A maker of balloon catheters is replacing hand-fed forming stations in its clean assembly rooms. It needs a bench machine that stretch blow moulds the balloons from plastic tube, one at a time, with one operator.

1. Volume: 60 machines a year.
2. First product: an 8 mm balloon, 140 mm along its cylinder, with 60 degree cones, from 1.9 mm tube. No parting line along the balloon.
3. Tube is held at both ends, with 500 to 1,000 mm between the holds. A moving hold reaches 200 mm/s.
4. Working pull is 440 N, measured at each end. The stretching drives must stand 800 N, because a stronger set of grips will follow.
5. Blowing gas is nitrogen at up to 69 bar.
6. The mould works at up to 200 °C and goes from cold to 150 °C within 60 s. The balloon is cooled under pressure.
7. Services: 230 V, at most 3,300 W continuous; air at 5.5 to 8.3 bar; chilled water at 2 bar.
8. It stands on a bench 600 mm deep, in a bay 1,800 mm wide, under a shelf at 650 mm. The bench carries 150 kg.
9. Operators sit. The tube must lie no more than 400 mm above the bench.
10. Tubes are changed all day. Hands must be kept from moving and hot parts, with safety distances to ISO 13855. Settings must be reachable during a run.
11. One person changes the mould for another balloon size without realigning the machine.
12. Works cost: at most €25,000.
13. The builder is a small sheet metal and machining firm. There is no money for press tools or moulds, and two fitters build each machine.

The designer's answer:

**What the numbers ask for**

Three loads set the machine: 800 N along the tube, 69 bar in the balloon and 200 °C in the mould. The bench sets the rest. Everything must act on one line, because a tube pulled off its axis rubs on the mould.

**Five choices that fix the layout**

| Question | Taken | Alternative | Why it loses |
|---|---|---|---|
| Mould | Seamless tube, closed at its ends by two plugs | Two halves | Halves leave a line, and 8 × 140 × 6.9 = 7.7 kN pushes them apart. The ends see only 6.9 × π/4 × (8² − 2.2²) = 321 N. |
| Stretch | A slide at each end | One slide, one fixed end | A 500 mm stretch would drag the tube's middle 250 mm through the mould. |
| Motor | Beside the screw, by belt | In line | The bearing block ends 763 from the middle. About 30 of coupling and 108 of motor give 901, so the machine passes 1,800. |
| Deck | Sloping 20 degrees | Level, at the rear's 344 mm | The tube would lie at 466 mm. On the slope it lies at 320. |
| Guarding | Light curtain in an open hood | Hinged clear pane | The pane must be opened and shut by hand for every tube; the misses below outweigh that. |

**A bed that carries the pull**

The sheet housing should not carry the pull, so both slides and the mould station stand on one milled plate, 1,540 × 140 × 20. At 800 N the tube bends it with 800 × 134 = 107 N·m. Unsupported, it would bow about 2 mm over a metre. Three folded legs therefore tie it to the floor plate, and eight screws tie it to the deck. The bow that remains at 800 N must be worked out before release.

**Stretch slides**

Each slide has 350 mm of travel. From collet tip to pad centre the holds stand 436 to 1,136 mm apart.

- Drive: a 0.64 N·m servo turns a 12 × 4 ball screw 1:1. Force is 2π × 0.64 × 0.86 / 0.004 = 860 N continuous, against 800. Speed is 3,000 / 60 × 4 = 200 mm/s.
- Bearings: a matched angular contact pair takes 2.8 kN axially. The far bearing floats.
- Guide: the tube runs 78 mm above the screw, so 800 N gives 62 N·m. As a couple over the 36 mm between the guide block's screws that is 1.7 kN; the guide is rated at 17.8 kN.
- Measuring: each grip floats on a miniature guide, so its pull passes through a 1 kN load cell. Screws set with 0.15 mm of gap take over in an overload.

**Two different grips**

The left grip must leave the tube open for gas; the right one must shut it.

Left: a 40 mm air piston pushes a four-finger collet into a 10 degree taper. At 5.5 bar it gives 648 N, and 648 / tan 15.7° = 2,300 N on the tube with 0.1 friction in the taper. At 0.2 on the tube that holds about 460 N, and the pull draws the collet tighter. Nitrogen enters through the piston rod. Its thinnest pressurised wall is 1.3 mm round a 5 mm bore: 6.9 × 2.5 / 1.3 = 13 MPa.

Right: a 32 mm cylinder works a lever with arms of 62 and 23 mm. At 5.5 bar, 442 × 62 / 23 = 1,190 N on toothed pads, which holds 2 × 0.2 × 1,190 = 476 N.

**Closing, heating and drying the mould**

The mould centre floats in a heated sleeve. The jacket slides left over the fixed plug and lands on a stop screw; then the right plug clamps the mould between both plugs. Two 25 mm cylinders give 540 N at 5.5 bar, against 321 N of gas force. A 20 mm pair would give 346 N, too little in hand.

Twelve cartridge heaters give 2,100 W in three zones. Sleeve, heaters and mould are about 1.5 kg: 1.5 × 380 × 130 = 74 kJ, or 35 s without losses. With 1,200 W it would take 62 s.

Water runs in a 1.5 mm gap round the sleeve. Before the next heating, air blows it out through an outlet at the bore's lowest line. A regulator holds that air at 2 bar, below the 3 bar relief valve that protects the jacket from shut-in steam.

To change size, two thumb screws free the jacket from its cradle. Its tongue drops over a dowel and is pressed to the cradle's wall, which restores its place. The plugs, whose heads carry the cones, are held by one set screw each.

**Pieces at sixty a year**

| Pieces | Material | Process, and what it asks |
|---|---|---|
| Housing, hood, screen case | Steel DC01, 2 mm | Laser, fold, weld, powder; inner bends mostly equal the sheet |
| Bed covers, chain shelves | Steel DC01, 1.5 mm | Laser, fold, powder |
| Floor plate | Galvanised DX51D, 4 mm | Laser, fold, tap |
| Bed, carriages, bearing blocks, holders | 6061-T6 | Milled; inside corners take a cutter's radius |
| Jacket body | 6061-T6, hard anodised | Milled, then bored from both ends |
| Heater sleeve, mould centre, plug heads | Phosphor bronze | Turned; sleeve bores reamed, mould ground outside |
| Plug stems | PPS-GF40 | Turned |
| Collet, pads | Stainless 420, hardened | Turned, milled |
| Chuck piston, barrel | Stainless 303 | Turned |
| Nose cap | Brass C360 | Turned |

The cost aim decides two materials. Bronze conducts less than beryllium copper but is cheaper and makes no toxic dust; zoned heating makes up for part of the difference. PPS-GF40 replaces dearer PEEK as the heat break.

Guides, ball screws, servos, all cylinders but the left grip's, valves, controls and light curtain are bought.

**Lines that move**

Each carriage has a 37-link chain lying on its side, with two air lines and the load cell's cable. The jacket's three hoses and its loom hang free over its 37 mm stroke; the left grip's nitrogen line hangs in an open loop. Water valves sit in a stainless tray of their own, away from the electrics. Behind the machine the bench leaves about 20 mm, too little for a mains plug or a hose's bend. So the mains inlet sits in the right end wall, and elbows on the two water ports turn their hoses down behind the rear panel.

**Building and reaching it**

The housing is welded and coated first. Then come bed, centre rail, mould station, stretch slides, fixed covers, carriages, screen and hood. The curtain bars go in after the hood and must come out before it. The wired floor closes the base from below; the rear panel and the middle bed cover go on last.

For service, two knobs free the middle bed cover, whose switch stops the drives. The rear panel comes off once the water is shut off and the two outer hoses are pulled from their elbows; no water line inside the base is opened.

**Check against the brief**

| Target | Verdict |
|---|---|
| Balloon without a seam, 69 bar | Met by the mould: bore 8 × 140, 60 degree cones in the plug heads, 540 N closing against 321 N; the seal of the pinched tube end is to be tested, and a nitrogen line rated for 69 bar is still to be chosen |
| Holds 500 to 1,000 mm apart | Met: 436 to 1,136, the shortest only with the mould closed |
| 200 mm/s | Met: 200, at the motor's rated speed |
| 440 N working pull | To be tested: about 460 N left and 476 N right at 5.5 bar, resting on assumed friction |
| 800 N at the drives | Met for short pulls, where the servo gives three times its 860 N; a long hold is to be tested, as 860 N continuous rests on an assumed efficiency of 0.86 and leaves 60 N for the friction of guide and chain |
| 150 °C in 60 s | To be tested: 35 s before losses |
| Mould at 200 °C, cooled under pressure | To be tested |
| 3,300 W | Met: 2,100 heaters + 150 controls + 736 drives = 2,986 |
| Air 5.5 to 8.3 bar, water 2 bar | Met: closing force is worked at 5.5 bar, and the filter regulator holds a higher supply down to the set pressure; the water stays below the 3 bar relief valve |
| Bench, bay and shelf | Met: about 1,630 × 590 × 585 with the water elbows; mains plug, nitrogen and air lines stand at the end walls, where the bay leaves 1,800 − 1,630 = 170 mm |
| 150 kg | Met: 135 |
| Tube within 400 mm | Met: 320 |
| ISO 13855 distance | Missed: the field lies 92 mm from the tube and about 43 from the right grip's moving cylinder; the least allowed is 100, and an 80 ms stop asks for 2,000 × 0.08 = 160 |
| Hands off hot parts | Missed: the curtain stops motion, not heat, and the mould's ends can be touched |
| Settings during a run | Met: the screen stands behind the curtain, so a hand at it stops the machine; a knob on the ledge, 36 mm in front of the field, is turned and pressed to change the settings while the screen is read through the opening |
| Mould change by one person | To be tested, as is handling: dowel, cradle wall and reamed plug bores set the place, and each plug head floats 0.25 mm; sleeve and holder play take 0.125 + 0.02, which leaves about 0.1 for differences between jackets |
| 60 a year, no press tools, two fitters | No press tools or moulds needed; fitting time to be tested |
| €25,000 | Not costed; untooled sheet work, bronze, PPS and bought drives serve it, but the parts list, pane included, must be priced before release |
| Clean assembly rooms | Not shown: belts, chains and the fan's air can carry particles; the buyer must name the room's class, and the count must be measured |

The curtain is the serious weakness. Moving it 117 mm forward would make the machine about 700 deep on a 600 bench. So a clear pane must take the curtain's place, locked until all motion has stopped and the mould's ends are cool enough to touch, with motion and heating held off while it is open; how it opens under the shelf and what cooling and reheating add to each cycle must be worked out. The setting knob stays on the ledge in front of the pane, and the screen is then read through it. Before release the lock needs a measured stopping time. The stems' creep under closing force at 200 °C also needs a test.

The model that follows still has the curtain. It must not be released until the pane has taken its place: hands can now reach moving and hot parts, and the brief is not met.

design.py (build123d, millimetres) builds the pieces and their assembly, and ends with product, the parts list, where each made piece names the folder of its shop programs. Part 1 of 5:

FILE: design.py
"""Balloon forming machine: it stretch blow moulds catheter balloons in a heated, water cooled jacket."""

import math
from functools import cache

from build123d import *


# Housing, in the product's frame
WIDTH = 1600
HALF = WIDTH / 2
BACK = 280  # outside of the rear panel and the hood
ROOF = 585
SHEET = 2  # housing sheet, and its inner bend radius
BEND = 2 * SHEET  # outside bend radius
SEAM = 0.1  # gap of a welded seam
FOOT_H = 20
FLOOR_T, FLOOR_LIP = 4, (1540, 28)  # and its upturned rear edge
FLOOR = FOOT_H + FLOOR_T
FLOOR_FRONT = -255
NOSE_R = 25
FLANGE = 24
KNEE, KNEE_R = (-284, 413), 30  # the cheeks' foremost corner
BROW, BROW_H = -89, 12  # the roof's front lip
BROW_BAR = (WIDTH - 2 * (SHEET + SEAM), 20, 10)  # stiffens it from behind
RETURN_W, RETURN_LOW = 60, 72  # the cheeks' returns: width, and lower end above the deck

# The deck is a sloping console. Its frame: x along the tube, y up the slope from the tube's line, z square to the sheet.
SLOPE = 20
DECK_Y, DECK_Z = -101, 205
DECK = Pos(0, DECK_Y, DECK_Z) * Rot(SLOPE, 0, 0)
TUBE_Z = 122  # height of the tube over the deck
NOSE_Y = -186
CHEEK_Y = (-122, 398)
HOOD_FOOT_Y = 366
HOOD_SCREWS = [(side * 787, y) for side in (-1, 1) for y in (-106, 217, 334)]
STOP_AT = (-659, -135)
GUN_OUTLET = (-465, -128)
GUN_AT = (-94, -14)  # y, z of the air gun's holder on the left end wall
BUTTONS = [(x, -129) for x in (-241, 0, 241)]
SETTING_AT = (120, -138)  # in front of the light curtain's field
IONIZER_AT, IONIZER_D, IONIZER_L, IONIZER_PITCH = (438, -138), 42, 108, 60
GAS_AT = (-429, 225)
SOCKETS = [(-198, 284), (192, 284), (-152, 288), (-152, 254)]  # two spare, thermocouples, heaters
SOCKET_PITCH = 23
PLATE_Y, PLATE_WINDOW, PLATE_T = 271, (126, 62), 4
COUPLINGS = [(x, PLATE_Y + y) for y in (-16, 16) for x in (-51, -25, 5, 52)]  # nipples in front, sockets behind
PLUGGED = [COUPLINGS[k] for k in (1, 6, 5)]  # left inlet, right inlet, outlet
PLATE_SCREWS = [(x, PLATE_Y + y) for y in (-36, 36) for x in (-52, 0, 52)]
BREAKERS, BREAKER_PITCH = [(400, 335), (460, 335)], 52  # behind the screen
MAIN_SWITCH_AT, MAIN_SWITCH_PITCH = (20, 160), 36  # y, z on the left end wall, outside the guarded space
CHAIN_HOLE, MOTOR_HOLE = (312, 82), (628, 82)
SCREEN_HOLE, CURTAIN_HOLE = (684, 205), (758, 168)
RELIEF_HOLE = (-40, 150)  # behind the jacket, for the relief valve's tube
GROMMETS = [(side * x, y) for x, y in (CHAIN_HOLE, MOTOR_HOLE) for side in (-1, 1)] + [SCREEN_HOLE, CURTAIN_HOLE, RELIEF_HOLE]
GROMMET_HOLE, BULKHEAD_HOLE, TUBE_HOLE = 16, 12.2, 9
DUCT_Y, DUCT_W, DUCT_T, DUCT_Z = 168, 30, 12, (20, 310)
TAG_AT = (-751, -58, 561)  # behind the light curtain's field

# Light curtain: on each cheek a lower and an upper bar, in cascade, with beams right to their ends
CURTAIN_L, CURTAIN_SETBACK, CURTAIN_DEPTH, CURTAIN_W = {False: 180, True: 240}, 20, 15, 24
CURTAIN_BOLT, CURTAIN_THREAD, CURTAIN_LEAD = 35, 10, 20  # from each end, two tapped holes and their depth; from an end, a lead
BEAM_D, BEAM_PITCH, KNEE_PITCH = 4, 10, 9  # the row of beams runs on round the knee, from the lower bar's last to the upper bar's first
CURTAIN_STANDOFF, CURTAIN_STUD = 25, 8  # the upper bar stands off the cheek, and laps over the lower bar's corner

# Bed, under a window in the deck
BED_L, BED_W, BED_T = 1540, 140, 20
BED_TOP = -SHEET
WINDOW = (1532, 68)
BED_SCREWS = [(x, y) for x in (-600, -200, 200, 600) for y in (-52, 52)]
DOWEL_D, DOWEL_L, DOWEL_OUT, DOWEL_PLAY = 4, 12, 4, 0.1  # they locate riser and bearing blocks, and each rail is pushed against two
LEGS, LEG_HOLE, LEG_BED_Y, LEG_FLOOR_Y = (-500, 0, 500), 14, (-45, 45), (-130, -55)
LEG_HEAD, LEG_FOOT, LEG_WINDOW = 60, (-150, -35), (-92, 100, 60)

# Blue covers
COVER_T, COVER_TOP, COVER_L = 1.5, 70, 1584
COVER_FRONT, COVER_REAR = -88, 104
SLOT_HALF, SLOT_END = 23.5, 768
COVER_SEAM, SEAM_GAP = 735, 0.6  # the middle lifts out between the returns; the ends stay screwed down
BAY_Y, BAY_X = -45, (-390, -325, 304, 375)  # the opening round the mould station
KNOB_POSTS, END_POSTS = [(-336, -76), (336, -76)], [(-746, -76), (746, -76)]
POSTS = KNOB_POSTS + END_POSTS
COVER_SWITCH, COVER_SWITCH_SIZE, COVER_SWITCH_HOLE = (-260, -75), (30, 12, 26), 7  # a guard switch behind the middle cover's skirt
COVER_SWITCH_SCREWS = [(COVER_SWITCH[0] + x, COVER_SWITCH[1]) for x in (-10, 10)]
ACTUATOR_SIZE, ACTUATOR_Z = (30, 4, 18), 5  # its coded actuator, bonded to the skirt
CORNER_SCREW = (780, 90)  # ties each shelf to its cover end
SHELF_X, SHELF_BACK, SHELF_TIP, SHELF_WALL = (262, 787), 99, (365, 82), 640
SHELF_TOP = COVER_TOP + COVER_T
SHELF_SCREWS = [(300, 109), (570, 109)]
SCREEN_STRIP = (76, 43, 520)  # the low wall behind the centre rail: y, height, length
STRIP_SCREWS = [(-200, 87), (200, 87)]
GUIDE_X, GUIDE_SIZE, GUIDE_Z, GUIDE_HOLES = -480, (131, 44), 70, [(-45, -14), (45, -14)]
GUARD_X, GUARD_Y, GUARD_L, GUARD_FOOT, GUARD_HOLES = 718.5, 108, 157, (110, 19), [(-40, 11), (40, 11)]  # behind each belt
GUARD_SCREWS = [(side * GUARD_X + x, GUARD_Y + y) for side in (-1, 1) for x, y in GUARD_HOLES]

# Profile rail, size 20
RAIL_W, RAIL_H, RAIL_PITCH, RAIL_SINK = 20, 17.5, 60, 8.5
BLOCK_W, BLOCK_H, BLOCK_BY = 44, 30, 32
DATUM_Y = (RAIL_W + DOWEL_D) / 2
SHORT_BLOCK = (77.5, 50.5, 36)  # overall, steel body, hole pitch
LONG_BLOCK = (92.2, 65.2, 50)

# Stretch slides; u runs outward from the machine's middle
TRAVEL = 350
HOME = 346  # the saddle's middle, fully in
SADDLE_U = {-1: HOME, 1: 601}
SLIDE_RAIL_U, SLIDE_RAIL_L = 523, 440
SLIDE_RAIL_HOLES = [RAIL_PITCH * (k - 3.5) for k in range(8)]
SCREW_Z, LEAD = 44, 4  # ball screw 12 x 4
SADDLE_L, SADDLE_Z, SADDLE_H = 62, BED_TOP + BLOCK_H, 37
SADDLE_HOLES = [(u, y) for u in (-SHORT_BLOCK[2] / 2, SHORT_BLOCK[2] / 2) for y in (-BLOCK_BY / 2, BLOCK_BY / 2)]
NUT_D, NUT_FLANGE = 24, 10
NUT_HOLES = [(16 * math.cos(math.radians(a)), 16 * math.sin(math.radians(a))) for a in (45, 135, 225, 315)]
BUFFER_L, BUFFER_Y, OVERRUN = (10, 5), 16, 3  # inner and outer buffer; they lie this far past the working travel
IDLE_U, IDLE_T = 292, 10  # floating bearing's block
THRUST_U, THRUST_T, THRUST_LIP, SHIM_T = 745, 18, 2, 0.2  # fixed bearings' block
PEDESTAL_TOP, PEDESTAL_FOOT, PEDESTAL_BOLT, PEDESTAL_DOWEL, STRIP_BOLT, STRIP_END = 61.5, 15, 27.5, 14, 14, 5
TOE_L, TOE_Y, THRUST_BOLTS = 17, 23, (-11, 12)  # two toes reach inward past the guide block, against tipping
PEDESTAL_BOLTS = [(u, side * PEDESTAL_BOLT) for u in (IDLE_U + IDLE_T / 2, *[THRUST_U + du for du in THRUST_BOLTS]) for side in (-1, 1)]
SLIDE_DOWELS = [(u, side * PEDESTAL_DOWEL) for u in (IDLE_U + IDLE_T / 2, THRUST_U + THRUST_T / 2) for side in (-1, 1)] + [(SLIDE_RAIL_U + side * 3 * RAIL_PITCH, DATUM_Y) for side in (-1, 1)]
CAP_HOLES = [(y, SCREW_Z + z) for y in (-14, 14) for z in (-12, 12)]
MOTOR_U, MOTOR_PLATE_T = THRUST_U + THRUST_T, 6
MOTOR_Z, MOTOR_FLANGE, MOTOR_L = 33, 60, 100
BELT_CENTRES, BELT_PITCH, PULLEY_TEETH = 75, 3, 30  # 1:1
MOTOR_Y = math.sqrt(BELT_CENTRES**2 - (SCREW_Z - MOTOR_Z) ** 2)
MOTOR_HOLES = [(35 * math.cos(math.radians(a)), 35 * math.sin(math.radians(a))) for a in (45, 135, 225, 315)]
PULLEY_U, BELT_U, BELT_SLOT = 771, 784.85, (-4, 1)  # the motor slides in to free the belt, and out to tension it
SWITCH_Y, SWITCH_BOLT, SWITCH_LEAD, SWITCH_EYE, SWITCH_SLOT = -28, 5, 24, 10, 3
SWITCH_TRIP = 0.75  # past the working travel; the drive stops from full speed within 1 more
LIMIT_REACH = SHORT_BLOCK[1] / 2 + SWITCH_TRIP - SWITCH_EYE
LIMITS = ((HOME - LIMIT_REACH, 1), (HOME + TRAVEL + LIMIT_REACH, -1))  # each switch's u and the way of its lead
SWITCH_SIZE = (28, 10, 16)

# Carriages; the origin is under the carriage, over the saddle's middle
CARRIAGE_Z, LIFT = SADDLE_Z + SADDLE_H, 10  # the right one stands on a spacer
CARRIAGE_U, CARRIAGE_W, CARRIAGE_H = (-118, 42), 44, 24
CELL_U, CELL_T, CELL_STUD = (-23, -3), 9, 10
CELL_GAP = 4  # for the jam nut and one more turn of the stud, so that the cell is set level
CELL_LEDGE = (4, 0.1)  # length and gap of the ledge under the cell's fixed end, which takes the twist of its screw
CELL_Z, CELL_SINK, RECESS_Z, GROOVE_Z = 19, 16, 14, 5
CELL_LEDGE_Z = CELL_Z - CELL_T / 2 - CELL_LEDGE[1]
STOP_U, STOP_Z = -104.5, 30
OVERLOAD_Y, OVERLOAD_Z, OVERLOAD_GAP = 5, 19.5, 0.15  # past 1 kN a set screw takes the pull from the load cell, and a screw head the push
CRASH_SINK = 5
CARRIAGE_SEATS = (8, 18)  # under the inner and outer screw heads
MINI_U, MINI_L, MINI_HOLES, MINI_BLOCKS = -64, 76, (-30, -10, 10, 30), (-84, -44)  # size 9 guide
FLOAT_U, FLOAT_Z, FLOAT_SINK, GRIP_SINK = (-104, CELL_U[0] - CELL_GAP), GROOVE_Z + 10, 3.5, 4.5
MINI_THREADS = [(u, y) for u in (-5, 5) for y in (-7.5, 7.5)]
FLOAT_HOLES = [(u + du, y) for u in MINI_BLOCKS for du, y in MINI_THREADS]
GRIP_U, GRIP_Y = (-79, -53), 16
GRIP_HOLES = [(u, y) for u in GRIP_U for y in (-GRIP_Y, GRIP_Y)]
ARM_U, ARM_W, ARM_T, ARM_HOLES = 34, 16, 6, (8, 17)

# Cable chains, which lie on their sides on the shelves
CHAIN_Y, CHAIN_R, CHAIN_W, CHAIN_LINK, CHAIN_LINKS = 36, 23, 12, 14, 37
CHAIN_Z = (SHELF_TOP + 0.3, CARRIAGE_Z + CARRIAGE_H)
CHAIN_REAR = CHAIN_Y + 2 * CHAIN_R
ANCHOR_U, ANCHOR_L, ANCHOR_H, ANCHOR_HOLES = 342, 15, 21.5, (-10, -18)

# Air chuck, in the left carriage's frame
CHUCK_W, CHUCK_AXIS = 64, TUBE_Z - CARRIAGE_Z - CARRIAGE_H
CHUCK_U, CAP_T, CAP_GAP, RECESS = -48, 15, 6, 6
CHUCK_MID = CHUCK_U - CAP_T - CAP_GAP / 2
NOSE_PLATE_U, NOSE_PLATE_T, NOSE_BEVEL = CHUCK_U - 2 * CAP_T - CAP_GAP, 14, 3
BARREL_D, BARREL_BORE, BARREL_L = 46, 40, CAP_GAP + 2 * RECESS
PISTON_ROD, CHUCK_STROKE = 10, 1.2
TIE, TIE_SINK, PORT_Y, PORT_Z = 23, 6, 17, 5
CAP_PORT = GRIP_U[1] - CHUCK_MID - CAP_GAP / 2
NOSE_D, NOSE_L, NOSE_FLATS, NOSE_THREAD = 25, 20, 22, 16
NOSE_U = NOSE_PLATE_U - NOSE_PLATE_T
TAPER, TAPER_ANGLE, TAPER_D = (12, 19), 10, 6.8  # where the collet's seat begins and ends, from the nose cap's back; half angle; small end
NOSE_RECESS = 11
COLLET_BACK, COLLET_L, COLLET_BORE, COLLET_MOUTH = -8, 32, 2, 4.6  # for tube of 1.9
FINGER_D, FINGERS, SLIT = 4, (4.5, 18.5), 0.8  # the thin part of its fingers, which bends
SPIGOT_M, SPIGOT_PITCH, SPIGOT_L, SPIGOT_THREAD = 8, 1, 9, 6.5  # the collet screws into the piston's rod and shuts the lip seal in
SEAL_D, SEAL_L, SEAL_LEAD = 5, 3, (6.2, 1)  # the seal passes clear of the thread, and down a lead-in into its bored seat
ROD_OUT, ROD_FLATS, FLATS_L, COLLAR_FLATS = 7, 8, 5, 1  # spanner flats on the rod's rear end, and on the collet's collar from this height
PILOT_D, PILOT_L = 24, 2  # the nose plate's spigot, which centres it on the cap
PISTON_LAND = (2.2, 17)  # the rod's bore is close round the tube behind the seal

# Sealing clamp, in the right carriage's frame, z from the floating plate's top
JAW_TIP, JAW_ROOT, JAW_END, JAW_GAP = -143, -98, -81.5, 1.5
JAW_LOW, JAW_TOP, JAW_BASE, LEDGE_Z = 14, 35, 8, 19
PAD_U, PAD_D, PAD_H, PAD_Y = -134, 14, 15, 5.5  # each pad has two flats: one lies on its pocket's wall, one is toothed
PAD_TEETH, TOOTH_PITCH, TOOTH_DEPTH = 7, 1, 0.25
PIVOT, PIVOT_D, PIVOT_PLAY = (-111, 8), 6, 0.1  # the lever is 2.7 to 1
FORK_Z, FORK_U, FORK_Y = (7, 29), (-116.5, -102), 16  # the fork that holds the pivot at both ends
NECK, TAIL_Y = (-7, 13), (12, 22)  # from the pivot: where the jaw passes through the fork, and its tail
ANVIL_D, ANVIL_T, ANVIL_SHANK = 8, 2, 5
UNDERSIZE = 0.03  # the reamers for the pressed pivot and anvil
RAM_U, RAM_Z, RAM_PITCH, RAM_L, RAM_SIDE = -49, 31, 34, 38, 45
RAM_STROKE, RAM_SPARE, JAW_OPEN = 13, 2, 11.9  # the pads meet with stroke to spare
WALL_Y = (-8, 2)
SPRING_U, SPRING_Y, SPRING_Z, SPRING_SEAT, SPRING_SHIFT = -123, -10, 30, 4, 0.6  # the jaw's seat is shifted to allow for its swing

# Mould station
RISER_X, RISER_W, RISER_TOP = (-262, 290), 40, 32
RISER_DOWELS, CENTRE_DATUMS = [(-215, 0), (270, 0)], [(-150, DATUM_Y), (210, DATUM_Y)]
CENTRE_RAIL_X = (-210, 290)
CENTRE_HOLES = [-182 + RAIL_PITCH * k for k in range(8)]
TABLE_Z, TABLE_SEAT, HOLDER_Z = RISER_TOP + BLOCK_H, 7, 76
POST_X, POST_FOOT, POST_SHELF = (-224, -211), 24, -176
POST_SCREWS = [(x, y) for x in (-254, -238) for y in (-12, 12)]
HOLDERS = {-1: (-197, 14), 1: (232, 24)}  # middle and thickness
HOLDER_FEET, HOLDER_INSET = {-1: (POST_X[1], POST_SHELF), 1: (220, 244)}, 6  # the left one bears on the post's wall
HOLDER_W, HOLDER_TOP, HOLDER_FOOT, HOLDER_BOLT, HOLDER_BEVEL = 24, 136, 8, 17, 4
SLIDE_X, SLIDE_SPAN = 228, (192, 262)
CRADLE_X, CRADLE_SPAN, CRADLE_TOP = -115, (-160, -8), 84
TONGUE_W, TONGUE_H, THUMB_X = 20, 8, (-125, -30)
YOKE_T, YOKE_TOP, YOKE_SINK, YOKE_BOLTS = 18, 83.5, 5, [(-6, 69), (6, 69)]
CYLINDER_Y, CYLINDER_Z, ROD_REACH = 52, 51, 61
JACKET_STROKE, PLUG_STROKE, SPARE_STROKE = 37, 177, 3  # the jacket lands on its stop and the right plug on the mould, each with stroke to spare
JACKET_STOP = (-7, 108)  # y, z of the stop screw in the left holder
CYLINDERS = {"jacket": (CRADLE_SPAN[1] - ROD_REACH, 1, JACKET_STROKE + SPARE_STROKE), "plug": (SLIDE_SPAN[1] + YOKE_T + ROD_REACH, -1, PLUG_STROKE + SPARE_STROKE)}  # shoulder, way of the rod, stroke
CYLINDER_DEAD, CYLINDER_PORT = 64, 8.5
BRACKET_T, BRACKET_W, BRACKET_FOOT, BRACKET_BOLT = 10, 32, 10, (19, 9)
BRACKET_SCREWS = [(x + way * BRACKET_BOLT[0], y + dy) for x, way, _ in CYLINDERS.values() for y in (-CYLINDER_Y, CYLINDER_Y) for dy in (-BRACKET_BOLT[1], BRACKET_BOLT[1])]
AIR_HOLES = [(x - way * back, y) for x, way, stroke in CYLINDERS.values() for y in (-CYLINDER_Y, CYLINDER_Y) for back in (CYLINDER_PORT, CYLINDER_DEAD + stroke - CYLINDER_PORT)]

# Jacket and tooling for an 8 mm balloon; the origin is on the tube, in the jacket's middle
JACKET_X, JACKET_L, JACKET_W, JACKET_TOP = -65, 190, 56, 25
JACKET_CHAMFER, JACKET_WAIST, JACKET_FOOT, JACKET_EDGE = 7, -10, 32, 1
JACKET_LOW = CRADLE_TOP - TUBE_Z
FLANK = math.degrees(math.atan2((JACKET_W - JACKET_FOOT) / 2, JACKET_WAIST - JACKET_LOW))  # lean of the lower flanks
INLET_X, EARTH_X, EARTH_Z = 71, -40, 9  # water inlets; the body's earth lead
OUTLET_DOWN, OUTLET_D, OUTLET_DEPTH, OUTLET_THREAD = 21, 6.5, 32, 6  # from the rear flank to the lowest line of the tilted bore, so that the jacket drains
SAFETY_X = -30  # a like port beside the outlet takes the relief valve
LEADS_Y, LEADS_Z, LEADS_D = -11.5, JACKET_TOP + 8.5, 7  # the sleeved leads run along the top, in three ties
TIE_SCREW = (4.5, -17.5)
LOOM_D, LOOM_CLIP, CLIP_REACH = 13, (-JACKET_L / 2, 14.5), 12.5  # the clip that takes the loom's pull
RELIEF_D, RELIEF_X, RAMP = 39.5, 76, 2  # the bore is wider along the ports, so that they cannot cut a seal
SLEEVE_D, SLEEVE_L, WATER_D = 38, 180, 36.5
HEATER_D, HEATER_CIRCLE, HEATER_SUNK = 6.5, 22.5, 1.5  # six blind bores in each end, deeper by the heaters' length tolerance
END_HEATER_L, CENTRE_HEATER_L = 35, 80  # three of each; the short ones lie round the plug's head, the long ones heat only their inner half
HEATER_ANGLES = (10, 50)  # of the first pair of bores; the pairs repeat every 120 degrees
END_SENSOR, CENTRE_SENSOR = (5, 20, 330), (7, 87, 90)  # diameter, length and angle, on the heaters' circle: at each cone, and from the left to the middle
BOND_R = 14  # the sleeve's own earth screw, in its right end
WATER_LAND = 14
SEAL_GROOVE = (9, 2.4, 35.2)  # from the sleeve's end, width, root
MOULD_D, MOULD_L, BALLOON_D, NECK_D = 13.5, 140, 8, 2.2  # cones and necks lie inside the sleeve, in its end zones
MOULD_TIP, MOULD_FLOAT = (12, 6), 1  # the mould's right end is stepped; clamped between the plugs, it stands this far off the sleeve's shoulder
SHOULDER_L, REAMER_RUN = 3, (13, 1)  # the bore is left as drilled next to the shoulder
MOULD_RING_X, MOULD_GROOVE = -60, (11.1, 2)  # an O-ring's drag keeps the mould where the plugs leave it
RING_D, RING_T, RING_HOLE, RING_SCREW_R, RING_SCREW_ANGLES = 44, 6.5, 16, 16.25, (30, 210)
LEAD_R, LEAD_W, LEAD_TOP, RING_SLOT = HEATER_CIRCLE / 2, 4, 4, 14  # the leads' channel and way out
WEEP_W = 8  # a leak runs out below, clear of the leads
RING_SPIGOT = (JACKET_L - SLEEVE_L) / 2
HEAD_L, STEM_D, STEM_BORE, COLLAR, TAIL_D = 6, 12.8, 3, (15, 9), 10
STEM_L = {-1: JACKET_X - MOULD_L / 2 - HEAD_L - HOLDERS[-1][0] - HOLDERS[-1][1] / 2, 1: 32}
TAIL_L = {-1: HOLDERS[-1][1], 1: 28}
SHANK_D, SHANK_L, HEAD_FLOAT = 6, 14, 0.25  # each head floats on its stem and centres itself in the sleeve
HEAD_PIN, HEAD_PIN_AT, HEAD_GROOVE = (2.5, 8, 0.45), (3.5, 10), (4, 3.15)  # a threaded pin beside the shank keeps it: size and pitch, offset and depth, the groove's root and width
STEM_TAIL = TAIL_D - 0.04
G18, G18_PITCH = 9.73, 0.907  # pipe thread G1/8

# Touch screen; the origin is on its pivot
SCREEN_AT, SCREEN_LEAN, SCREEN_TILT = (425, 170, 58), 40, (-5, 25)
CASE_W, CASE_Z, CASE_Y = 352, (-54, 208), (-35, 17)
CASE_MID = sum(CASE_Z) / 2
BEZEL, PANEL_BODY, DISPLAY = (326, 245), (294, 214), (222, 166)
OVERLAY, POWER_LAMP = (282, 205), (-147, 82)
PANE_ROOM, PANE_LAP = 1.5, 6  # round the glass, and its bed of foam tape
PANEL_SCREWS = [(x, CASE_MID + z) for x in (-156, 156) for z in (-114, 114)]
LID_SCREWS = [(x, CASE_MID + z) for x in (-120, 120) for z in (-80, 80)]
SCREEN_CABLE = (130, 15)
LUG_T, LUG_R, LUG_BOLT, WASHER_T, JOURNAL, STOP_R = 15, 25, 15, 1, 16, 20
LUG_X = CASE_W / 2 + WASHER_T + LUG_T / 2
BACKING = (24, 144, 6)  # a bar under each lug
LUG_SCREWS = [(SCREEN_AT[0] + side * LUG_X, SCREEN_AT[1] + y) for side in (-1, 1) for y in (-LUG_BOLT, LUG_BOLT)]

# Inside the base
FLOOR_FRONT_SCREWS = [(x, -240) for x in (-740, -250, 250, 740)]
FLOOR_END_Y, END_HOLE = (-90, 200), HALF - 14
FLOOR_SCREWS = FLOOR_FRONT_SCREWS + [(side * END_HOLE, y) for side in (-1, 1) for y in FLOOR_END_Y] + [(x + LEG_HOLE, y) for x in LEGS for y in LEG_FLOOR_Y]
FEET = [(x, y) for x in (-750, 750) for y in (-200, 235)]
REAR_TOP_SCREWS = [(x, 327) for x in (-760, -380, 0, 380, 760)]
REAR_END_Z = (50, 190)
REAR_END_SCREWS = [(side * END_HOLE, z) for side in (-1, 1) for z in REAR_END_Z]
REAR_LOW_SCREWS = [(x, 39) for x in (-570, -190, 190, 570)]
REAR_SCREWS = REAR_TOP_SCREWS + REAR_END_SCREWS + REAR_LOW_SCREWS
DECK_STUD, REAR_STUD = (690, 290), (650, 100)  # earth points
SERVICE_AT, SERVICE_WINDOW = [(-480, 155), (240, 155)], (200, 160)  # behind the pressure controller, and behind the limiter and the leakage breaker
SERVICE_HOLES = [(x, z) for x in (-110, 110) for z in (-90, 90)]
FAN_AT, FAN_PITCH, INLET_AT, INLET_PITCH = (560, 220), 105, (150, 150), 42  # the mains inlet's y, z on the right end wall
WATER_PORTS, GAS_PORTS = [(-55, 90), (85, 90)], [(215, 160), (140, 160)]
WATER_WINDOW = (180, 44)  # the water ports sit in the wet tray's rear wall, so with the outer hoses pulled off, the rear panel comes off over their elbows, with no line opened inside
UNITS = {  # places on the floor, and the half pitch of each unit's two screws along x
    "Servo drive": ([(-620, 30), (620, 30)], 80),
    "Air regulator": ([(-690, 140)], 28),
    "Pressure controller": ([(-480, 215)], 62),
    "Valve manifold": ([(-250, 50)], 82),
    "Pilot check valve": ([(-290, 150), (-210, 150)], 28),
    "Water valve": ([(-55, 200), (-55, 150)], 25),
    "Water manifold": ([(45, 175)], 32),
    "DIN rail": ([(410, 135)], 255),
    "Heater relay": ([(x, 235) for x in (220, 300, 380)], 23.8),
    "Earth bar": ([(620, 240)], 35),
    "Power supply": ([(330, 10)], 86),
    "Purge regulator": ([(-110, 54)], 25),
}
WET_UNITS = ("Water valve", "Water manifold")
UNIT_SCREWS = {name: [(x + side * half, y) for x, y in places for side in (-1, 1)] for name, (places, half) in UNITS.items()}
BOARD_AT, BOARD_SIZE, BOARD_T, STANDOFF = (110, 30), (90, 64), 1.6, 10
BOARD_PLUGS = {"supply": (36, 12), "signals": (36, -12), "left cell": (-35, -12), "right cell": (-35, 12)}
BOARD_HOLES = [(x, y) for x in (-40, 40) for y in (-27, 27)]
TRAY_Y, TRAY_SIZE, TRAY_T, TRAY_WALL, TRAY_LIP, DRAIN = 189, (220, 160), 1.5, 95, 30, (45, 245)
ON_RAIL = {"Temperature limiter": 195, "Leakage breaker": 245, "Controller": 340, "Safety relay": 440, "Control terminals": 505, "Contactor": 572, "Terminal row": 622}

X, Y, Z = (1, 0, 0), (0, 1, 0), (0, 0, 1)
NX, NY, NZ = (-1, 0, 0), (0, -1, 0), (0, 0, -1)
SIDES = (-1, 1)
LOW = (Align.CENTER, Align.CENTER, Align.MIN)
CUT = Mode.SUBTRACT
PITCH = {3: 0.5, 4: 0.7, 5: 0.8, 6: 1, 8: 1.25, 10: 1.25, 12: 1, 16: 1, 19: 1, 22: 1.5, G18: G18_PITCH}
CLEAR = {3: 3.4, 4: 4.5, 5: 5.5, 6: 6.6}
COUNTERBORE = {3: 6.2, 4: 8, 5: 9.5}
LUG_SHEET, TOOTHED_WASHER = 0.8, 0.8
CLINCH = {3: 4.2, 4: 5.4, 5: 6.4}  # holes for self-clinching nuts

SOCKET_SCREWS = [(x + i * SOCKET_PITCH / 2, y + j * SOCKET_PITCH / 2) for x, y in SOCKETS for i in SIDES for j in SIDES]
BREAKER_SCREWS = [(x, y + side * BREAKER_PITCH / 2) for x, y in BREAKERS for side in SIDES]
COVER_SCREWS = [(side * x, y) for side in SIDES for x, y in SHELF_SCREWS] + STRIP_SCREWS + GUARD_SCREWS
INLET_SCREWS = [(INLET_AT[0] + side * INLET_PITCH / 2, INLET_AT[1]) for side in SIDES]
SERVICE_SCREWS = [(x + dx, z + dz) for x, z in SERVICE_AT for dx, dz in SERVICE_HOLES]
CORNER_SCREWS = [(side * CORNER_SCREW[0], CORNER_SCREW[1]) for side in SIDES]
BED_DOWELS = [(side * u, y) for side in SIDES for u, y in SLIDE_DOWELS] + RISER_DOWELS


# ---------------------------------------------------------------- features
def at(point, way=Z, across=None):
    """A place whose z axis points that way."""
    return Location(Plane(origin=point, z_dir=way, x_dir=across or (Y if abs(way[0]) > 0.9 else X)))


def on_deck(x, y, z=0):
    return tuple((DECK * Pos(x, y, z)).position)


def deck_height(y):
    return DECK_Z + (y - DECK_Y) * math.tan(math.radians(SLOPE))


def level(points, z):
    return [(x, y, z) for x, y in points]


def square(pitch, x=0, y=0):
    return [(x + i * pitch / 2, y + j * pitch / 2) for i in SIDES for j in SIDES]


def polar(r, angle):
    return r * math.cos(math.radians(angle)), r * math.sin(math.radians(angle))


def brick(x0, x1, y0, y1, z0, z1, mode=Mode.ADD):
    with Locations(((x0 + x1) / 2, (y0 + y1) / 2, (z0 + z1) / 2)):
        Box(abs(x1 - x0), abs(y1 - y0), abs(z1 - z0), mode=mode)


def rods(points, way, d, length, mode=Mode.ADD):
    with Locations(*[at(p, way) for p in points]):
        Cylinder(d / 2, length, align=LOW, mode=mode)


def cones(points, way, d0, d1, length, mode=Mode.ADD):
    with Locations(*[at(p, way) for p in points]):
        Cone(d0 / 2, d1 / 2, length, align=LOW, mode=mode)


def holes(points, way, d, depth):
    rods(points, way, d, depth, CUT)


def blind(points, way, d, depth):
    """Holes that end in the drill's 118 degree point."""
    holes(points, way, d, depth)
    cones([Vector(p) + Vector(way) * depth for p in points], way, d, 0, d / 2 / math.tan(math.radians(59)), CUT)


def tapped(points, way, m, depth):
    """Blind threads; the tap drill goes three pitches deeper."""
    blind(points, way, m - PITCH[m], depth + 3 * PITCH[m])
    holes(points, way, m, depth)


def reamed(points, way, d, depth):
    """Blind fits; the drill is 0.2 smaller and goes 1 deeper."""
    blind(points, way, round(d - 0.2, 1), depth + 1)
    holes(points, way, d, depth)


def counterbored(points, way, m, sink, depth):
    holes(points, way, CLEAR[m], depth)
    holes(points, way, COUNTERBORE[m], sink)


def countersunk(points, way, depth):
    """For ISO 10642 M3."""
    holes(points, way, CLEAR[3], depth)
    cones(points, way, 6.8, CLEAR[3], 1.7, CUT)


def lead_in(points, way, d, size=0.5):
    cones(points, way, d + 2 * size, d, size, CUT)


def outline(corners):
    """A sketch through corners (a, b) or (a, b, radius)."""
    with BuildSketch() as sketch:
        Polygon(*[c[:2] for c in corners], align=None)
        for a, b, *radius in corners:
            if radius and radius[0]:
                fillet(sketch.vertices().sort_by_distance((a, b, 0))[0], radius[0])
    return sketch.sketch


def rounded(w, h, r, x=0, y=0):
    return [(x + i * w / 2, y + j * h / 2, r) for i, j in ((-1, -1), (1, -1), (1, 1), (-1, 1))]


def both_sides(half):
    """Corners of an outline that is symmetric about its second axis, from its right half."""
    return half + [(-c[0], *c[1:]) for c in reversed(half)]


def prism(corners, plane, start, end, mode=Mode.ADD):
    extrude(plane.offset(start) * outline(corners), amount=end - start, dir=plane.z_dir, mode=mode)


def hexagon(flats, z0, z1, mode=Mode.ADD):
    prism([polar(flats / math.sqrt(3), 60 * k) for k in range(6)], Plane.XY, z0, z1, mode)


def turned(profile, mode=Mode.ADD):
    """A body of revolution about z, from corners (diameter, z)."""
    revolve(Plane.XZ * outline([(d / 2, *rest) for d, *rest in profile]), Axis.Z, mode=mode)


def inset(line, t):
    """The line that runs t to the left of another."""
    ways = [(Vector(b[:2]) - Vector(a[:2])).normalized() for a, b in zip(line, line[1:])]
    lefts = [Vector(-w.Y, w.X) for w in (ways[0], *ways, ways[-1])]
    return [tuple(Vector(p[:2]) + (m + n) * (t / (1 + m.dot(n))))[:2] for p, m, n in zip(line, lefts, lefts[1:])]


def folded(line, t):
    """Section of a sheet that lies to the left of a line. Inner radii are t, or a corner's third figure."""
    near, far = [line[0]], [inset(line, t)[0]]
    for a, b, c, other in zip(line, line[1:], line[2:], inset(line, t)[1:]):
        r, left = (b[2] if len(b) > 2 else t), (b[0] - a[0]) * (c[1] - b[1]) > (b[1] - a[1]) * (c[0] - b[0])
        near.append((*b[:2], r + t * left))
        far.append((*other, r + t * (not left)))
    return near + [line[-1], inset(line, t)[-1]] + far[::-1]


def flange(corner, along, leg, web, length, width, t=SHEET):
    """A square flange on a plate. Its outside corner line starts at corner; web points into the plate."""
    normal = Vector(leg).cross(Vector(web))
    prism(folded([(0, 2 * t + 1), (0, 0), (width, 0)], t), Plane(corner, x_dir=leg, z_dir=normal), 0, length * normal.dot(Vector(along)))


NORMAL, UPHILL = [tuple((Rot(SLOPE, 0, 0) * Pos(way)).position) for way in (Z, Y)]
DECK_PLANE = Plane(DECK)


# ---------------------------------------------------------------- housing
SHELL_LINE = [(BACK - SHEET, 315), (BACK - SHEET, deck_height(BACK - SHEET)), (*on_deck(0, NOSE_Y)[1:], NOSE_R - SHEET), (FLOOR_FRONT, FLOOR), (FLOOR_FRONT + 27, FLOOR)]
CHEEK_FOOT, CHEEK_TOP = on_deck(0, CHEEK_Y[0], BEND)[1:], (BROW + 2.5, ROOF)
RETURN_START = tuple(Vector(CHEEK_FOOT) + (Vector(KNEE) - Vector(CHEEK_FOOT)).normalized() * (RETURN_LOW - 3))[:2]


def make_shell():
    with BuildPart() as shell:
        prism(folded(SHELL_LINE, SHEET), Plane.YZ, -HALF, HALF)
        prism(rounded(*WINDOW, 2), DECK_PLANE, -SHEET, 0, CUT)
        prism(rounded(*PLATE_WINDOW, 3, y=PLATE_Y), DECK_PLANE, -SHEET, 0, CUT)
        for x, y in BREAKERS:
            prism(rounded(33, 38, 1, x, y), DECK_PLANE, -SHEET, 0, CUT)
        deck_holes = {
            22.3: [STOP_AT, SETTING_AT],
            19.2: BUTTONS,
            20.5: SOCKETS,
            GROMMET_HOLE: GROMMETS,
            BULKHEAD_HOLE: [GAS_AT, GUN_OUTLET],
            TUBE_HOLE + 9: AIR_HOLES + [IONIZER_AT],
            CLEAR[6]: BED_SCREWS,
            CLINCH[5]: HOOD_SCREWS,
            CLEAR[5]: BRACKET_SCREWS + POSTS + LUG_SCREWS,
            CLEAR[4]: [(IONIZER_AT[0] + side * IONIZER_PITCH / 2, IONIZER_AT[1]) for side in SIDES],
            CLEAR[3]: PLATE_SCREWS,
            CLINCH[4]: COVER_SCREWS,
            CLINCH[3]: SOCKET_SCREWS + BREAKER_SCREWS + COVER_SWITCH_SCREWS,
            COVER_SWITCH_HOLE: [COVER_SWITCH],
            4: [DECK_STUD],
        }
        with Locations(DECK):
            for d, places in deck_holes.items():
                holes(level(places, 0), NZ, d, SHEET)
        holes(level(FLOOR_FRONT_SCREWS, FLOOR), Z, CLINCH[5], SHEET)
        holes([(x, BACK - SHEET, z) for x, z in REAR_TOP_SCREWS], NY, CLINCH[4], SHEET)
    return shell.part


def end_wall(side):
    """Built with its outer face on x = 0."""
    _, top, nose, low, _ = [Vector(p) for p in inset(SHELL_LINE, SHEET + SEAM)]
    rear, bottom = BACK - SHEET - BEND, FLOOR + BEND
    top += (nose - top) * ((rear - top.X) / (nose.X - top.X))
    low += (nose - low) * ((bottom - low.Y) / (nose.Y - low.Y))
    inward = (-side, 0, 0)
    with BuildPart() as wall:
        prism([(rear, bottom), (top.X, top.Y, 3), (nose.X, nose.Y, NOSE_R - SHEET - SEAM), (low.X, low.Y, 3)], Plane.YZ, 0, -side * SHEET)
        flange((0, -222, FLOOR), Y, inward, Z, 490, FLANGE)
        flange((0, BACK - SHEET, 33), Z, inward, NY, 277, FLANGE)
        holes([(side * (END_HOLE - HALF), y, FLOOR) for y in FLOOR_END_Y], Z, CLINCH[5], SHEET)
        holes([(side * (END_HOLE - HALF), BACK - SHEET, z) for z in REAR_END_Z], NY, CLINCH[4], SHEET)
        if side < 0:  # air gun's holder, nitrogen and air inlets, main switch
            holes([on_deck(0, *GUN_AT)] + [(0, y, z) for y, z in GAS_PORTS], X, BULKHEAD_HOLE, SHEET)
            holes([(0, *MAIN_SWITCH_AT)], X, 10, SHEET)
            holes([(0, y, z) for y, z in square(MAIN_SWITCH_PITCH, *MAIN_SWITCH_AT)], X, CLEAR[4], SHEET)
        else:  # mains inlet, IEC 60320 C20
            prism(rounded(32.5, 25, 2, *INLET_AT), Plane.YZ, -SHEET, 0, CUT)
            holes([(0, y, z) for y, z in INLET_SCREWS], NX, CLINCH[3], SHEET)
    return wall.part


def make_left_end_wall():
    return end_wall(-1)


def make_right_end_wall():
    return end_wall(1)


def make_bed_leg():
    under = BED_TOP - BED_T
    with BuildPart() as leg:
        prism([(LEG_FOOT[0], FLOOR + BEND + 1), (LEG_FOOT[1], FLOOR + BEND + 1), on_deck(0, LEG_HEAD, under - BEND - 1)[1:], on_deck(0, -LEG_HEAD, under - BEND - 1)[1:]], Plane.YZ, 0, SHEET)
        flange((0, LEG_FOOT[0], FLOOR), Y, X, Z, LEG_FOOT[1] - LEG_FOOT[0], FLANGE + 2)
        flange(on_deck(0, -LEG_HEAD, under), UPHILL, X, -Vector(NORMAL), 2 * LEG_HEAD, FLANGE + 2)
        holes([(0, *LEG_WINDOW[:2])], X, LEG_WINDOW[2], SHEET)
        holes([(LEG_HOLE, y, FLOOR) for y in LEG_FLOOR_Y], Z, CLINCH[5], SHEET)
        with Locations(DECK):
            holes([(LEG_HOLE, y, under) for y in LEG_BED_Y], NZ, CLEAR[6], SHEET)
    return leg.part


def make_floor_plate():
    front, rear = FLOOR_FRONT + 3, BACK - SHEET - 2 * FLOOR_T
    with BuildPart() as plate:
        prism(rounded(WIDTH, rear - front, 2, y=(front + rear) / 2), Plane.XY, 0, FLOOR_T)
        flange((-FLOOR_LIP[0] / 2, BACK - SHEET, 0), X, Z, NY, *FLOOR_LIP, FLOOR_T)
        holes([(x, BACK - SHEET, z - FOOT_H) for x, z in REAR_LOW_SCREWS], NY, 4, FLOOR_T)
        holes(level(FLOOR_SCREWS, 0), Z, CLEAR[5], FLOOR_T)
        holes(level(FEET, 0), Z, 6, FLOOR_T)
        holes(level([p for places in UNIT_SCREWS.values() for p in places], 0), Z, 4, FLOOR_T)
        holes([(BOARD_AT[0] + x, BOARD_AT[1] + y, 0) for x, y in BOARD_HOLES], Z, 3, FLOOR_T)
        holes([(*DRAIN, 0)], Z, 14, FLOOR_T)
    return plate.part


def make_rear_panel():  # lies flat, its y is the product's z
    top = 341
    with BuildPart() as panel:
        prism(rounded(WIDTH, top - FOOT_H, 2, y=(top + FOOT_H) / 2), Plane.XY, 0, SHEET)
        for place in SERVICE_AT:
            prism(rounded(*SERVICE_WINDOW, 6, *place), Plane.XY, 0, SHEET, CUT)
        prism(rounded(*WATER_WINDOW, 6, *[sum(both) / 2 for both in zip(*WATER_PORTS)]), Plane.XY, 0, SHEET, CUT)
        with BuildSketch():
            for k in range(-4, 5):  # fan grille
                with Locations((FAN_AT[0], FAN_AT[1] + 11 * k)):
                    SlotOverall(2 * round(math.sqrt(56**2 - (11 * k) ** 2)), 6)
            with Locations((-690, 250)):  # air intake
                with GridLocations(1, 11, 1, 9):
                    SlotOverall(120, 6)
        extrude(amount=SHEET, mode=CUT)
        holes(level(REAR_SCREWS, 0), Z, CLEAR[4] + 0.5, SHEET)  # wide, as they lie far apart
        holes(level(square(FAN_PITCH, *FAN_AT), 0), Z, CLEAR[4], SHEET)
        holes(level(SERVICE_SCREWS, 0), Z, CLINCH[4], SHEET)
        holes([(*REAR_STUD, 0)], Z, 4, SHEET)
    return panel.part


def make_service_panel():
    with BuildPart() as panel:
        prism(rounded(SERVICE_WINDOW[0] + 40, SERVICE_WINDOW[1] + 40, 5), Plane.XY, 0, SHEET)
        holes(level(SERVICE_HOLES, 0), Z, CLEAR[4], SHEET)
    return panel.part


def make_wet_tray():
    (w, d), t = TRAY_SIZE, TRAY_T
    with BuildPart() as tray:
        brick(2 * t - w / 2, w / 2 - 2 * t, 2 * t - d / 2, d / 2 - 2 * t, 0, t)
        for side in SIDES:
            flange((side * w / 2, 2 * t - d / 2, 0), Y, Z, (-side, 0, 0), d - 4 * t, TRAY_WALL, t)
            flange((2 * t - w / 2, side * d / 2, 0), X, Z, (0, -side, 0), w - 4 * t, TRAY_WALL if side > 0 else TRAY_LIP, t)
        holes([(x, d / 2, z - FLOOR) for x, z in WATER_PORTS], NY, BULKHEAD_HOLE, t)
        holes([(x, y - TRAY_Y, 0) for x, y in UNIT_SCREWS["Water valve"] + UNIT_SCREWS["Water manifold"]], Z, CLEAR[4], t)
        holes([(DRAIN[0], DRAIN[1] - TRAY_Y, 0)], Z, 10, t)
    return tray.part


def make_hood():
    inner, lip = HALF - SHEET - SEAM, HALF - SHEET - RETURN_W - 1
    with BuildPart() as hood:
        prism(folded([on_deck(0, HOOD_FOOT_Y)[1:], (BACK, deck_height(BACK)), (BACK, ROOF), (BROW, ROOF), (BROW, ROOF - BROW_H)], SHEET), Plane.YZ, -inner, inner)
        for side in SIDES:  # room for the returns and for the cheeks' feet
            brick(side * lip, side * HALF, BROW, BROW + BEND, ROOF - BROW_H, ROOF, CUT)
            brick(side * (HALF - FLANGE - 1), side * HALF, 200, BACK, 300, deck_height(BACK) + BEND * math.tan(math.radians(45 - SLOPE / 2)), CUT)
    return hood.part


def make_brow_bar():
    with BuildPart() as bar:
        Box(*BROW_BAR)
    return bar.part


def curtain_frame(upper):
    """Plane of a light curtain bar on a cheek at x = 0: x runs up along the return, y away from it. The lower bar's last beam lies where the two fields meet."""
    start, knee, top = [Vector(0, *p) for p in (RETURN_START, KNEE, CHEEK_TOP)]
    ways = (knee - start).normalized(), (top - knee).normalized()
    meet = CURTAIN_SETBACK * math.tan(math.radians(ways[0].get_angle(ways[1]) / 2))
    middle = meet + (CURTAIN_L[upper] - BEAM_PITCH) / 2
    return Plane(knee + ways[upper] * (middle + KNEE_PITCH if upper else -middle), x_dir=ways[upper], z_dir=NX)


CURTAIN_HOLES = {upper: [(end * (length / 2 - CURTAIN_BOLT), 0, 0) for end in SIDES] for upper, length in CURTAIN_L.items()}
CURTAIN_SCREWS = [tuple(curtain_frame(upper).from_local_coords((x, CURTAIN_SETBACK)))[1:] for upper in (False, True) for x, _, _ in CURTAIN_HOLES[upper]]


def cheek(side):
    """Built with its outer face on x = 0."""
    with BuildPart() as part:
        prism([CHEEK_FOOT, (BACK, deck_height(BACK) + BEND / math.cos(math.radians(SLOPE))), (BACK, ROOF), CHEEK_TOP, (*KNEE, KNEE_R)], Plane.YZ, 0, -side * SHEET)
        flange(on_deck(0, CHEEK_Y[0] + 2), UPHILL, (-side, 0, 0), NORMAL, CHEEK_Y[1] - CHEEK_Y[0] - 2, FLANGE)
        with Locations(DECK):
            holes([(x - side * HALF, y, 0) for x, y in HOOD_SCREWS if x * side > 0], Z, CLEAR[6], SHEET)
        holes([(0, y, z) for y, z in CURTAIN_SCREWS], (-side, 0, 0), CLEAR[4], SHEET)
    return part.part


def make_left_cheek():
    return cheek(-1)


def make_right_cheek():
    return cheek(1)


def cheek_return(side):
    with BuildPart() as strip:
        prism(folded([CHEEK_TOP, (*KNEE, KNEE_R - SHEET), RETURN_START], SHEET), Plane.YZ, 0, -side * RETURN_W)
        fillet(strip.edges().sort_by_distance((-side * RETURN_W, RETURN_START[0] + 1, RETURN_START[1])).filter_by(lambda e: abs(e.length - SHEET) < 0.01)[0], 10)
    return strip.part


def make_left_return():
    return cheek_return(-1)


def make_right_return():
    return cheek_return(1)


def make_connector_plate():
    with BuildPart() as plate:
        prism(rounded(PLATE_WINDOW[0] + 12, PLATE_WINDOW[1] + 22, 3), Plane.XY, 0, PLATE_T)
        holes([(x, y - PLATE_Y, 0) for x, y in COUPLINGS], Z, 12, PLATE_T)  # M12 x 1
        holes([(x, y - PLATE_Y, 0) for x, y in PLATE_SCREWS], Z, 3, PLATE_T)
    return plate.part

# ---------------------------------------------------------------- blue covers
def cover_section(rear, start, end):
    prism(folded([(rear, COVER_TOP), (COVER_FRONT, COVER_TOP), (COVER_FRONT, 0)], COVER_T), Plane.YZ, start, end)


def make_bed_cover():
    """With its two knobs out, it is drawn forward, which opens its guard switch, and lifted over the stop button."""
    a, b, c, d = BAY_X
    with BuildPart() as cover:
        cover_section(-SLOT_HALF, -COVER_SEAM, COVER_SEAM)
        prism([(a, -SLOT_HALF), (b, BAY_Y), (c, BAY_Y), (d, -SLOT_HALF)], Plane.XY, COVER_TOP - COVER_T, COVER_TOP, CUT)
        holes(level(KNOB_POSTS, COVER_TOP), NZ, CLEAR[5], COVER_T)
    return cover.part


def cover_end(side):
    with BuildPart() as end:
        cover_section(COVER_REAR, side * (COVER_SEAM + SEAM_GAP), side * COVER_L / 2)
        slot = [(COVER_SEAM, COVER_REAR), (COVER_SEAM, -SLOT_HALF), (SLOT_END, -SLOT_HALF, 2), (SLOT_END, COVER_REAR)]
        prism([(side * x, *rest) for x, *rest in slot], Plane.XY, COVER_TOP - COVER_T, COVER_TOP, CUT)
        brick(side * (HALF - FLANGE - 1), side * HALF, COVER_FRONT, COVER_FRONT + COVER_T, 0, SHEET + 0.5, CUT)  # over the cheek's foot
        holes([(*END_POSTS[side > 0], COVER_TOP)], NZ, CLEAR[5], COVER_T)
        holes([(*CORNER_SCREWS[side > 0], COVER_TOP)], NZ, CLINCH[3], COVER_T)
    return end.part


def make_left_cover_end():
    return cover_end(-1)


def make_right_cover_end():
    return cover_end(1)


def chain_shelf(side):
    (inner, outer), t = SHELF_X, COVER_T
    with BuildPart() as shelf:
        prism(folded([(SHELF_BACK + 18, 0), (SHELF_BACK - t, 0), (SHELF_BACK - t, COVER_TOP), (SHELF_BACK - 8, COVER_TOP)][::-1], t), Plane.YZ, side * inner, side * SHELF_WALL)
        top = [(inner, SHELF_BACK - 2 * t), (inner, SHELF_TIP[1]), (SHELF_TIP[0], SLOT_HALF), (outer, SLOT_HALF, 2), (outer, SHELF_BACK - 2 * t, 2)]
        prism([(side * x, *rest) for x, *rest in top], Plane.XY, COVER_TOP, SHELF_TOP)
        holes([(side * x, y, 0) for x, y in SHELF_SCREWS], Z, CLEAR[4], t)
        holes([(side * CHAIN_HOLE[0], CHAIN_HOLE[1], COVER_TOP)], Z, GROMMET_HOLE, t)
        holes([(*CORNER_SCREWS[side > 0], COVER_TOP)], Z, CLEAR[3], t)
        holes([(side * ANCHOR_U, CHAIN_REAR + y, COVER_TOP) for y in ANCHOR_HOLES], Z, CLINCH[3], t)
        if side < 0:
            holes([(GUIDE_X + x, SHELF_BACK, GUIDE_Z + z) for x, z in GUIDE_HOLES], NY, CLINCH[3], t)
    return shelf.part


def make_left_shelf():
    return chain_shelf(-1)


def make_right_shelf():
    return chain_shelf(1)


def make_chain_guide():
    with BuildPart() as guide:
        prism(rounded(*GUIDE_SIZE, 2), Plane.XY, 0, COVER_T)
        holes(level(GUIDE_HOLES, 0), Z, CLEAR[3], COVER_T)
    return guide.part


def make_bay_wall():
    y, height, length = SCREEN_STRIP
    with BuildPart() as wall:
        prism(folded([(y, height), (y, 0), (y + 19, 0)], COVER_T), Plane.YZ, -length / 2, length / 2)
        holes(level(STRIP_SCREWS, 0), Z, CLEAR[4], COVER_T)
    return wall.part


def make_belt_guard():
    with BuildPart() as guard:
        flange((-GUARD_FOOT[0] / 2, 0, 0), X, Y, Z, GUARD_FOOT[0], GUARD_FOOT[1], COVER_T)
        brick(-GUARD_L / 2, GUARD_L / 2, 0, COVER_T, 2 * COVER_T + 1, COVER_TOP)
        holes(level(GUARD_HOLES, 0), Z, CLEAR[4], COVER_T)
    return guard.part


POST_D, POST_L, POST_THREAD = 10, COVER_TOP - COVER_T, 12


def make_cover_post():
    with BuildPart() as post:
        turned([(0, 0), (POST_D - 1, 0), (POST_D, 0.5), (POST_D, POST_L - 0.5), (POST_D - 1, POST_L), (0, POST_L)])
        tapped([(0, 0, 0)], Z, 5, POST_THREAD)
        tapped([(0, 0, POST_L)], NZ, 5, POST_THREAD)
    return post.part


# ---------------------------------------------------------------- bed and stretch slides
def make_bed_plate():
    slides = [(u + SLIDE_RAIL_U, 0) for u in SLIDE_RAIL_HOLES] + PEDESTAL_BOLTS
    with BuildPart() as bed:
        brick(-BED_L / 2, BED_L / 2, -BED_W / 2, BED_W / 2, -BED_T, 0)
        holes(level([(side * u, y) for side in SIDES for u, y in slides] + [(x, 0) for x in CENTRE_HOLES] + POST_SCREWS + BRACKET_SCREWS, 0), NZ, 5, BED_T)
        holes(level(BED_SCREWS + [(x + LEG_HOLE, y) for x in LEGS for y in LEG_BED_Y], 0), NZ, 6, BED_T)
        holes(level(BED_DOWELS, 0), NZ, DOWEL_D, BED_T)
        holes(level(AIR_HOLES + [(side * (u + way * SWITCH_LEAD), SWITCH_Y) for side in SIDES for u, way in LIMITS], 0), NZ, TUBE_HOLE, BED_T)
        tapped([(side * (u + du), SWITCH_Y, 0) for side in SIDES for u, _ in LIMITS for du in (-SWITCH_BOLT, SWITCH_BOLT)], NZ, 3, 8)
    return bed.part


def pedestal(thickness, bolts):
    """A bearing block's body, from the bed up, with its bolt and dowel holes and the seat of the screw cover."""
    prism(both_sides([(PEDESTAL_BOLT + 5, BED_TOP), (PEDESTAL_BOLT + 5, PEDESTAL_FOOT), (20, PEDESTAL_FOOT), (20, PEDESTAL_TOP)]), Plane.YZ, 0, thickness)
    holes([(u, side * PEDESTAL_BOLT, PEDESTAL_FOOT) for u in bolts for side in SIDES], NZ, CLEAR[5], PEDESTAL_FOOT - BED_TOP)
    reamed([(thickness / 2, side * PEDESTAL_DOWEL, BED_TOP) for side in SIDES], Z, DOWEL_D + DOWEL_PLAY, DOWEL_OUT + 1)
    tapped([(STRIP_END, side * STRIP_BOLT, PEDESTAL_TOP) for side in SIDES], NZ, 3, 6)


def make_idle_block():
    with BuildPart() as block:
        pedestal(IDLE_T, [IDLE_T / 2])
        holes([(0, 0, SCREW_Z)], X, 22, IDLE_T)  # bearing 608
        lead_in([(0, 0, SCREW_Z)], X, 22)
        holes([(0, BUFFER_Y, SCREW_Z)], X, 3, IDLE_T)
    return block.part


def make_thrust_block():
    with BuildPart() as block:
        for side in SIDES:
            brick(-TOE_L, 0, side * TOE_Y, side * (PEDESTAL_BOLT + 5), BED_TOP, PEDESTAL_FOOT)
        pedestal(THRUST_T, THRUST_BOLTS)
        holes([(0, 0, SCREW_Z)], X, 20, THRUST_T)
        holes([(THRUST_T, 0, SCREW_Z)], NX, 26, THRUST_T - THRUST_LIP + SHIM_T)  # a matched pair of angular contact bearings 7000, on a shim
        lead_in([(THRUST_T, 0, SCREW_Z)], NX, 26)
        tapped([(THRUST_T, y, z) for y, z in CAP_HOLES], NX, 4, 7)
        tapped([(0, BUFFER_Y, SCREW_Z)], X, 3, 7)
    return block.part


def make_motor_plate():  # lies flat: x, y are the deck's y, z; the slots tension the belt
    low, high, rear = MOTOR_Z - MOTOR_FLANGE / 2, MOTOR_Z + MOTOR_FLANGE / 2, MOTOR_Y + MOTOR_FLANGE / 2 + 2
    with BuildPart() as plate:
        prism([(-22, 24, 3), (20, 24, 5), (41, low - 1, 5), (rear, low - 1, 3), (rear, high + 1, 3), (-22, high + 1, 3)], Plane.XY, 0, MOTOR_PLATE_T)
        holes([(0, SCREW_Z, 0)], Z, 21, MOTOR_PLATE_T)
        holes(level(CAP_HOLES, 0), Z, CLEAR[4], MOTOR_PLATE_T)
        with BuildSketch():
            with Locations((MOTOR_Y + sum(BELT_SLOT) / 2, MOTOR_Z)):
                SlotCenterToCenter(BELT_SLOT[1] - BELT_SLOT[0], 50.4)
                with Locations(*MOTOR_HOLES):
                    SlotCenterToCenter(BELT_SLOT[1] - BELT_SLOT[0], CLEAR[4])
        extrude(amount=MOTOR_PLATE_T, mode=CUT)
    return plate.part


def make_screw_cover():
    inner, outer, wide, narrow = IDLE_U, THRUST_U + 2 * STRIP_END, STRIP_BOLT + 5, 9.5
    half = [(wide, inner, 1), (wide, inner + IDLE_T, 1), (narrow, inner + IDLE_T, 1), (narrow, THRUST_U, 1), (wide, THRUST_U, 1), (wide, outer, 1)]
    with BuildPart() as strip:
        prism([(u - SLIDE_RAIL_U, y, r) for y, u, r in both_sides(half)], Plane.XY, 0, COVER_T)
        holes([(u + STRIP_END - SLIDE_RAIL_U, side * STRIP_BOLT, 0) for u in (IDLE_U, THRUST_U) for side in SIDES], Z, CLEAR[3], COVER_T)
    return strip.part


def make_nut_saddle():
    half, axis = SADDLE_L / 2, SCREW_Z - SADDLE_Z
    with BuildPart() as saddle:
        brick(-half, half, -BLOCK_W / 2, BLOCK_W / 2, 0, SADDLE_H)
        brick(-half, half, -10.5, 10.5, PEDESTAL_TOP - SADDLE_Z - 1, SADDLE_H, CUT)  # the screw cover passes here
        holes([(half, 0, axis)], NX, 16, SADDLE_L)
        holes([(half, 0, axis)], NX, NUT_D, 32)
        lead_in([(half, 0, axis)], NX, NUT_D)
        tapped([(half, y, axis + z) for y, z in NUT_HOLES], NX, 4, 7.5)
        holes(level(SADDLE_HOLES, 0), Z, CLEAR[5], SADDLE_H)
    return saddle.part


def make_carriage_spacer():
    with BuildPart() as spacer:
        prism(rounded(SADDLE_L, BLOCK_W, 2), Plane.XY, 0, LIFT)
        holes(level(SADDLE_HOLES, 0), Z, CLEAR[5], LIFT)
    return spacer.part


def make_carriage():
    (inner, outer), half = CARRIAGE_U, CARRIAGE_W / 2
    with BuildPart() as carriage:
        brick(inner, outer, -half, half, 0, RECESS_Z)
        brick(CELL_U[1], outer, -half, half, 0, CARRIAGE_H)
        brick(CELL_U[1] - CELL_LEDGE[0], outer, -half, half, 0, CELL_LEDGE_Z)
        brick(inner, STOP_U, -half, half, 0, STOP_Z)
        holes([(inner, -OVERLOAD_Y, OVERLOAD_Z)], X, 4, STOP_U - inner)
        counterbored([(inner, OVERLOAD_Y, OVERLOAD_Z)], X, 4, CRASH_SINK, STOP_U - inner)
        prism(rounded(MINI_L + 4, 22, 3.5, MINI_U), Plane.XY, GROOVE_Z, RECESS_Z, CUT)
        countersunk([(MINI_U + u, 0, 0) for u in MINI_HOLES], Z, GROOVE_Z)
        for u, y in SADDLE_HOLES:
            counterbored([(u, y, CARRIAGE_H)], NZ, 5, CARRIAGE_H - CARRIAGE_SEATS[u > 0], CARRIAGE_H)
        counterbored([(outer, 0, CELL_Z)], NX, 4, CELL_SINK, outer - CELL_U[1])
        tapped([(ARM_U, side * y, CARRIAGE_H) for side in SIDES for y in ARM_HOLES], NZ, 3, 7)
    return carriage.part


def make_floating_plate():
    (inner, outer), half = FLOAT_U, CARRIAGE_W / 2
    with BuildPart() as plate:
        brick(inner, outer, -half, half, FLOAT_Z, CARRIAGE_H)
        brick(inner, NOSE_U - 0.2, -half, half, FLOAT_Z, STOP_Z)
        counterbored(level(FLOAT_HOLES, CARRIAGE_H), NZ, 3, FLOAT_SINK, CARRIAGE_H - FLOAT_Z)
        counterbored(level(GRIP_HOLES, FLOAT_Z), Z, 4, GRIP_SINK, CARRIAGE_H - FLOAT_Z)
        tapped([(outer, 0, CELL_Z)], NX, 4, 8)
        tapped([(inner, OVERLOAD_Y, OVERLOAD_Z)], X, 4, 8)
    return plate.part
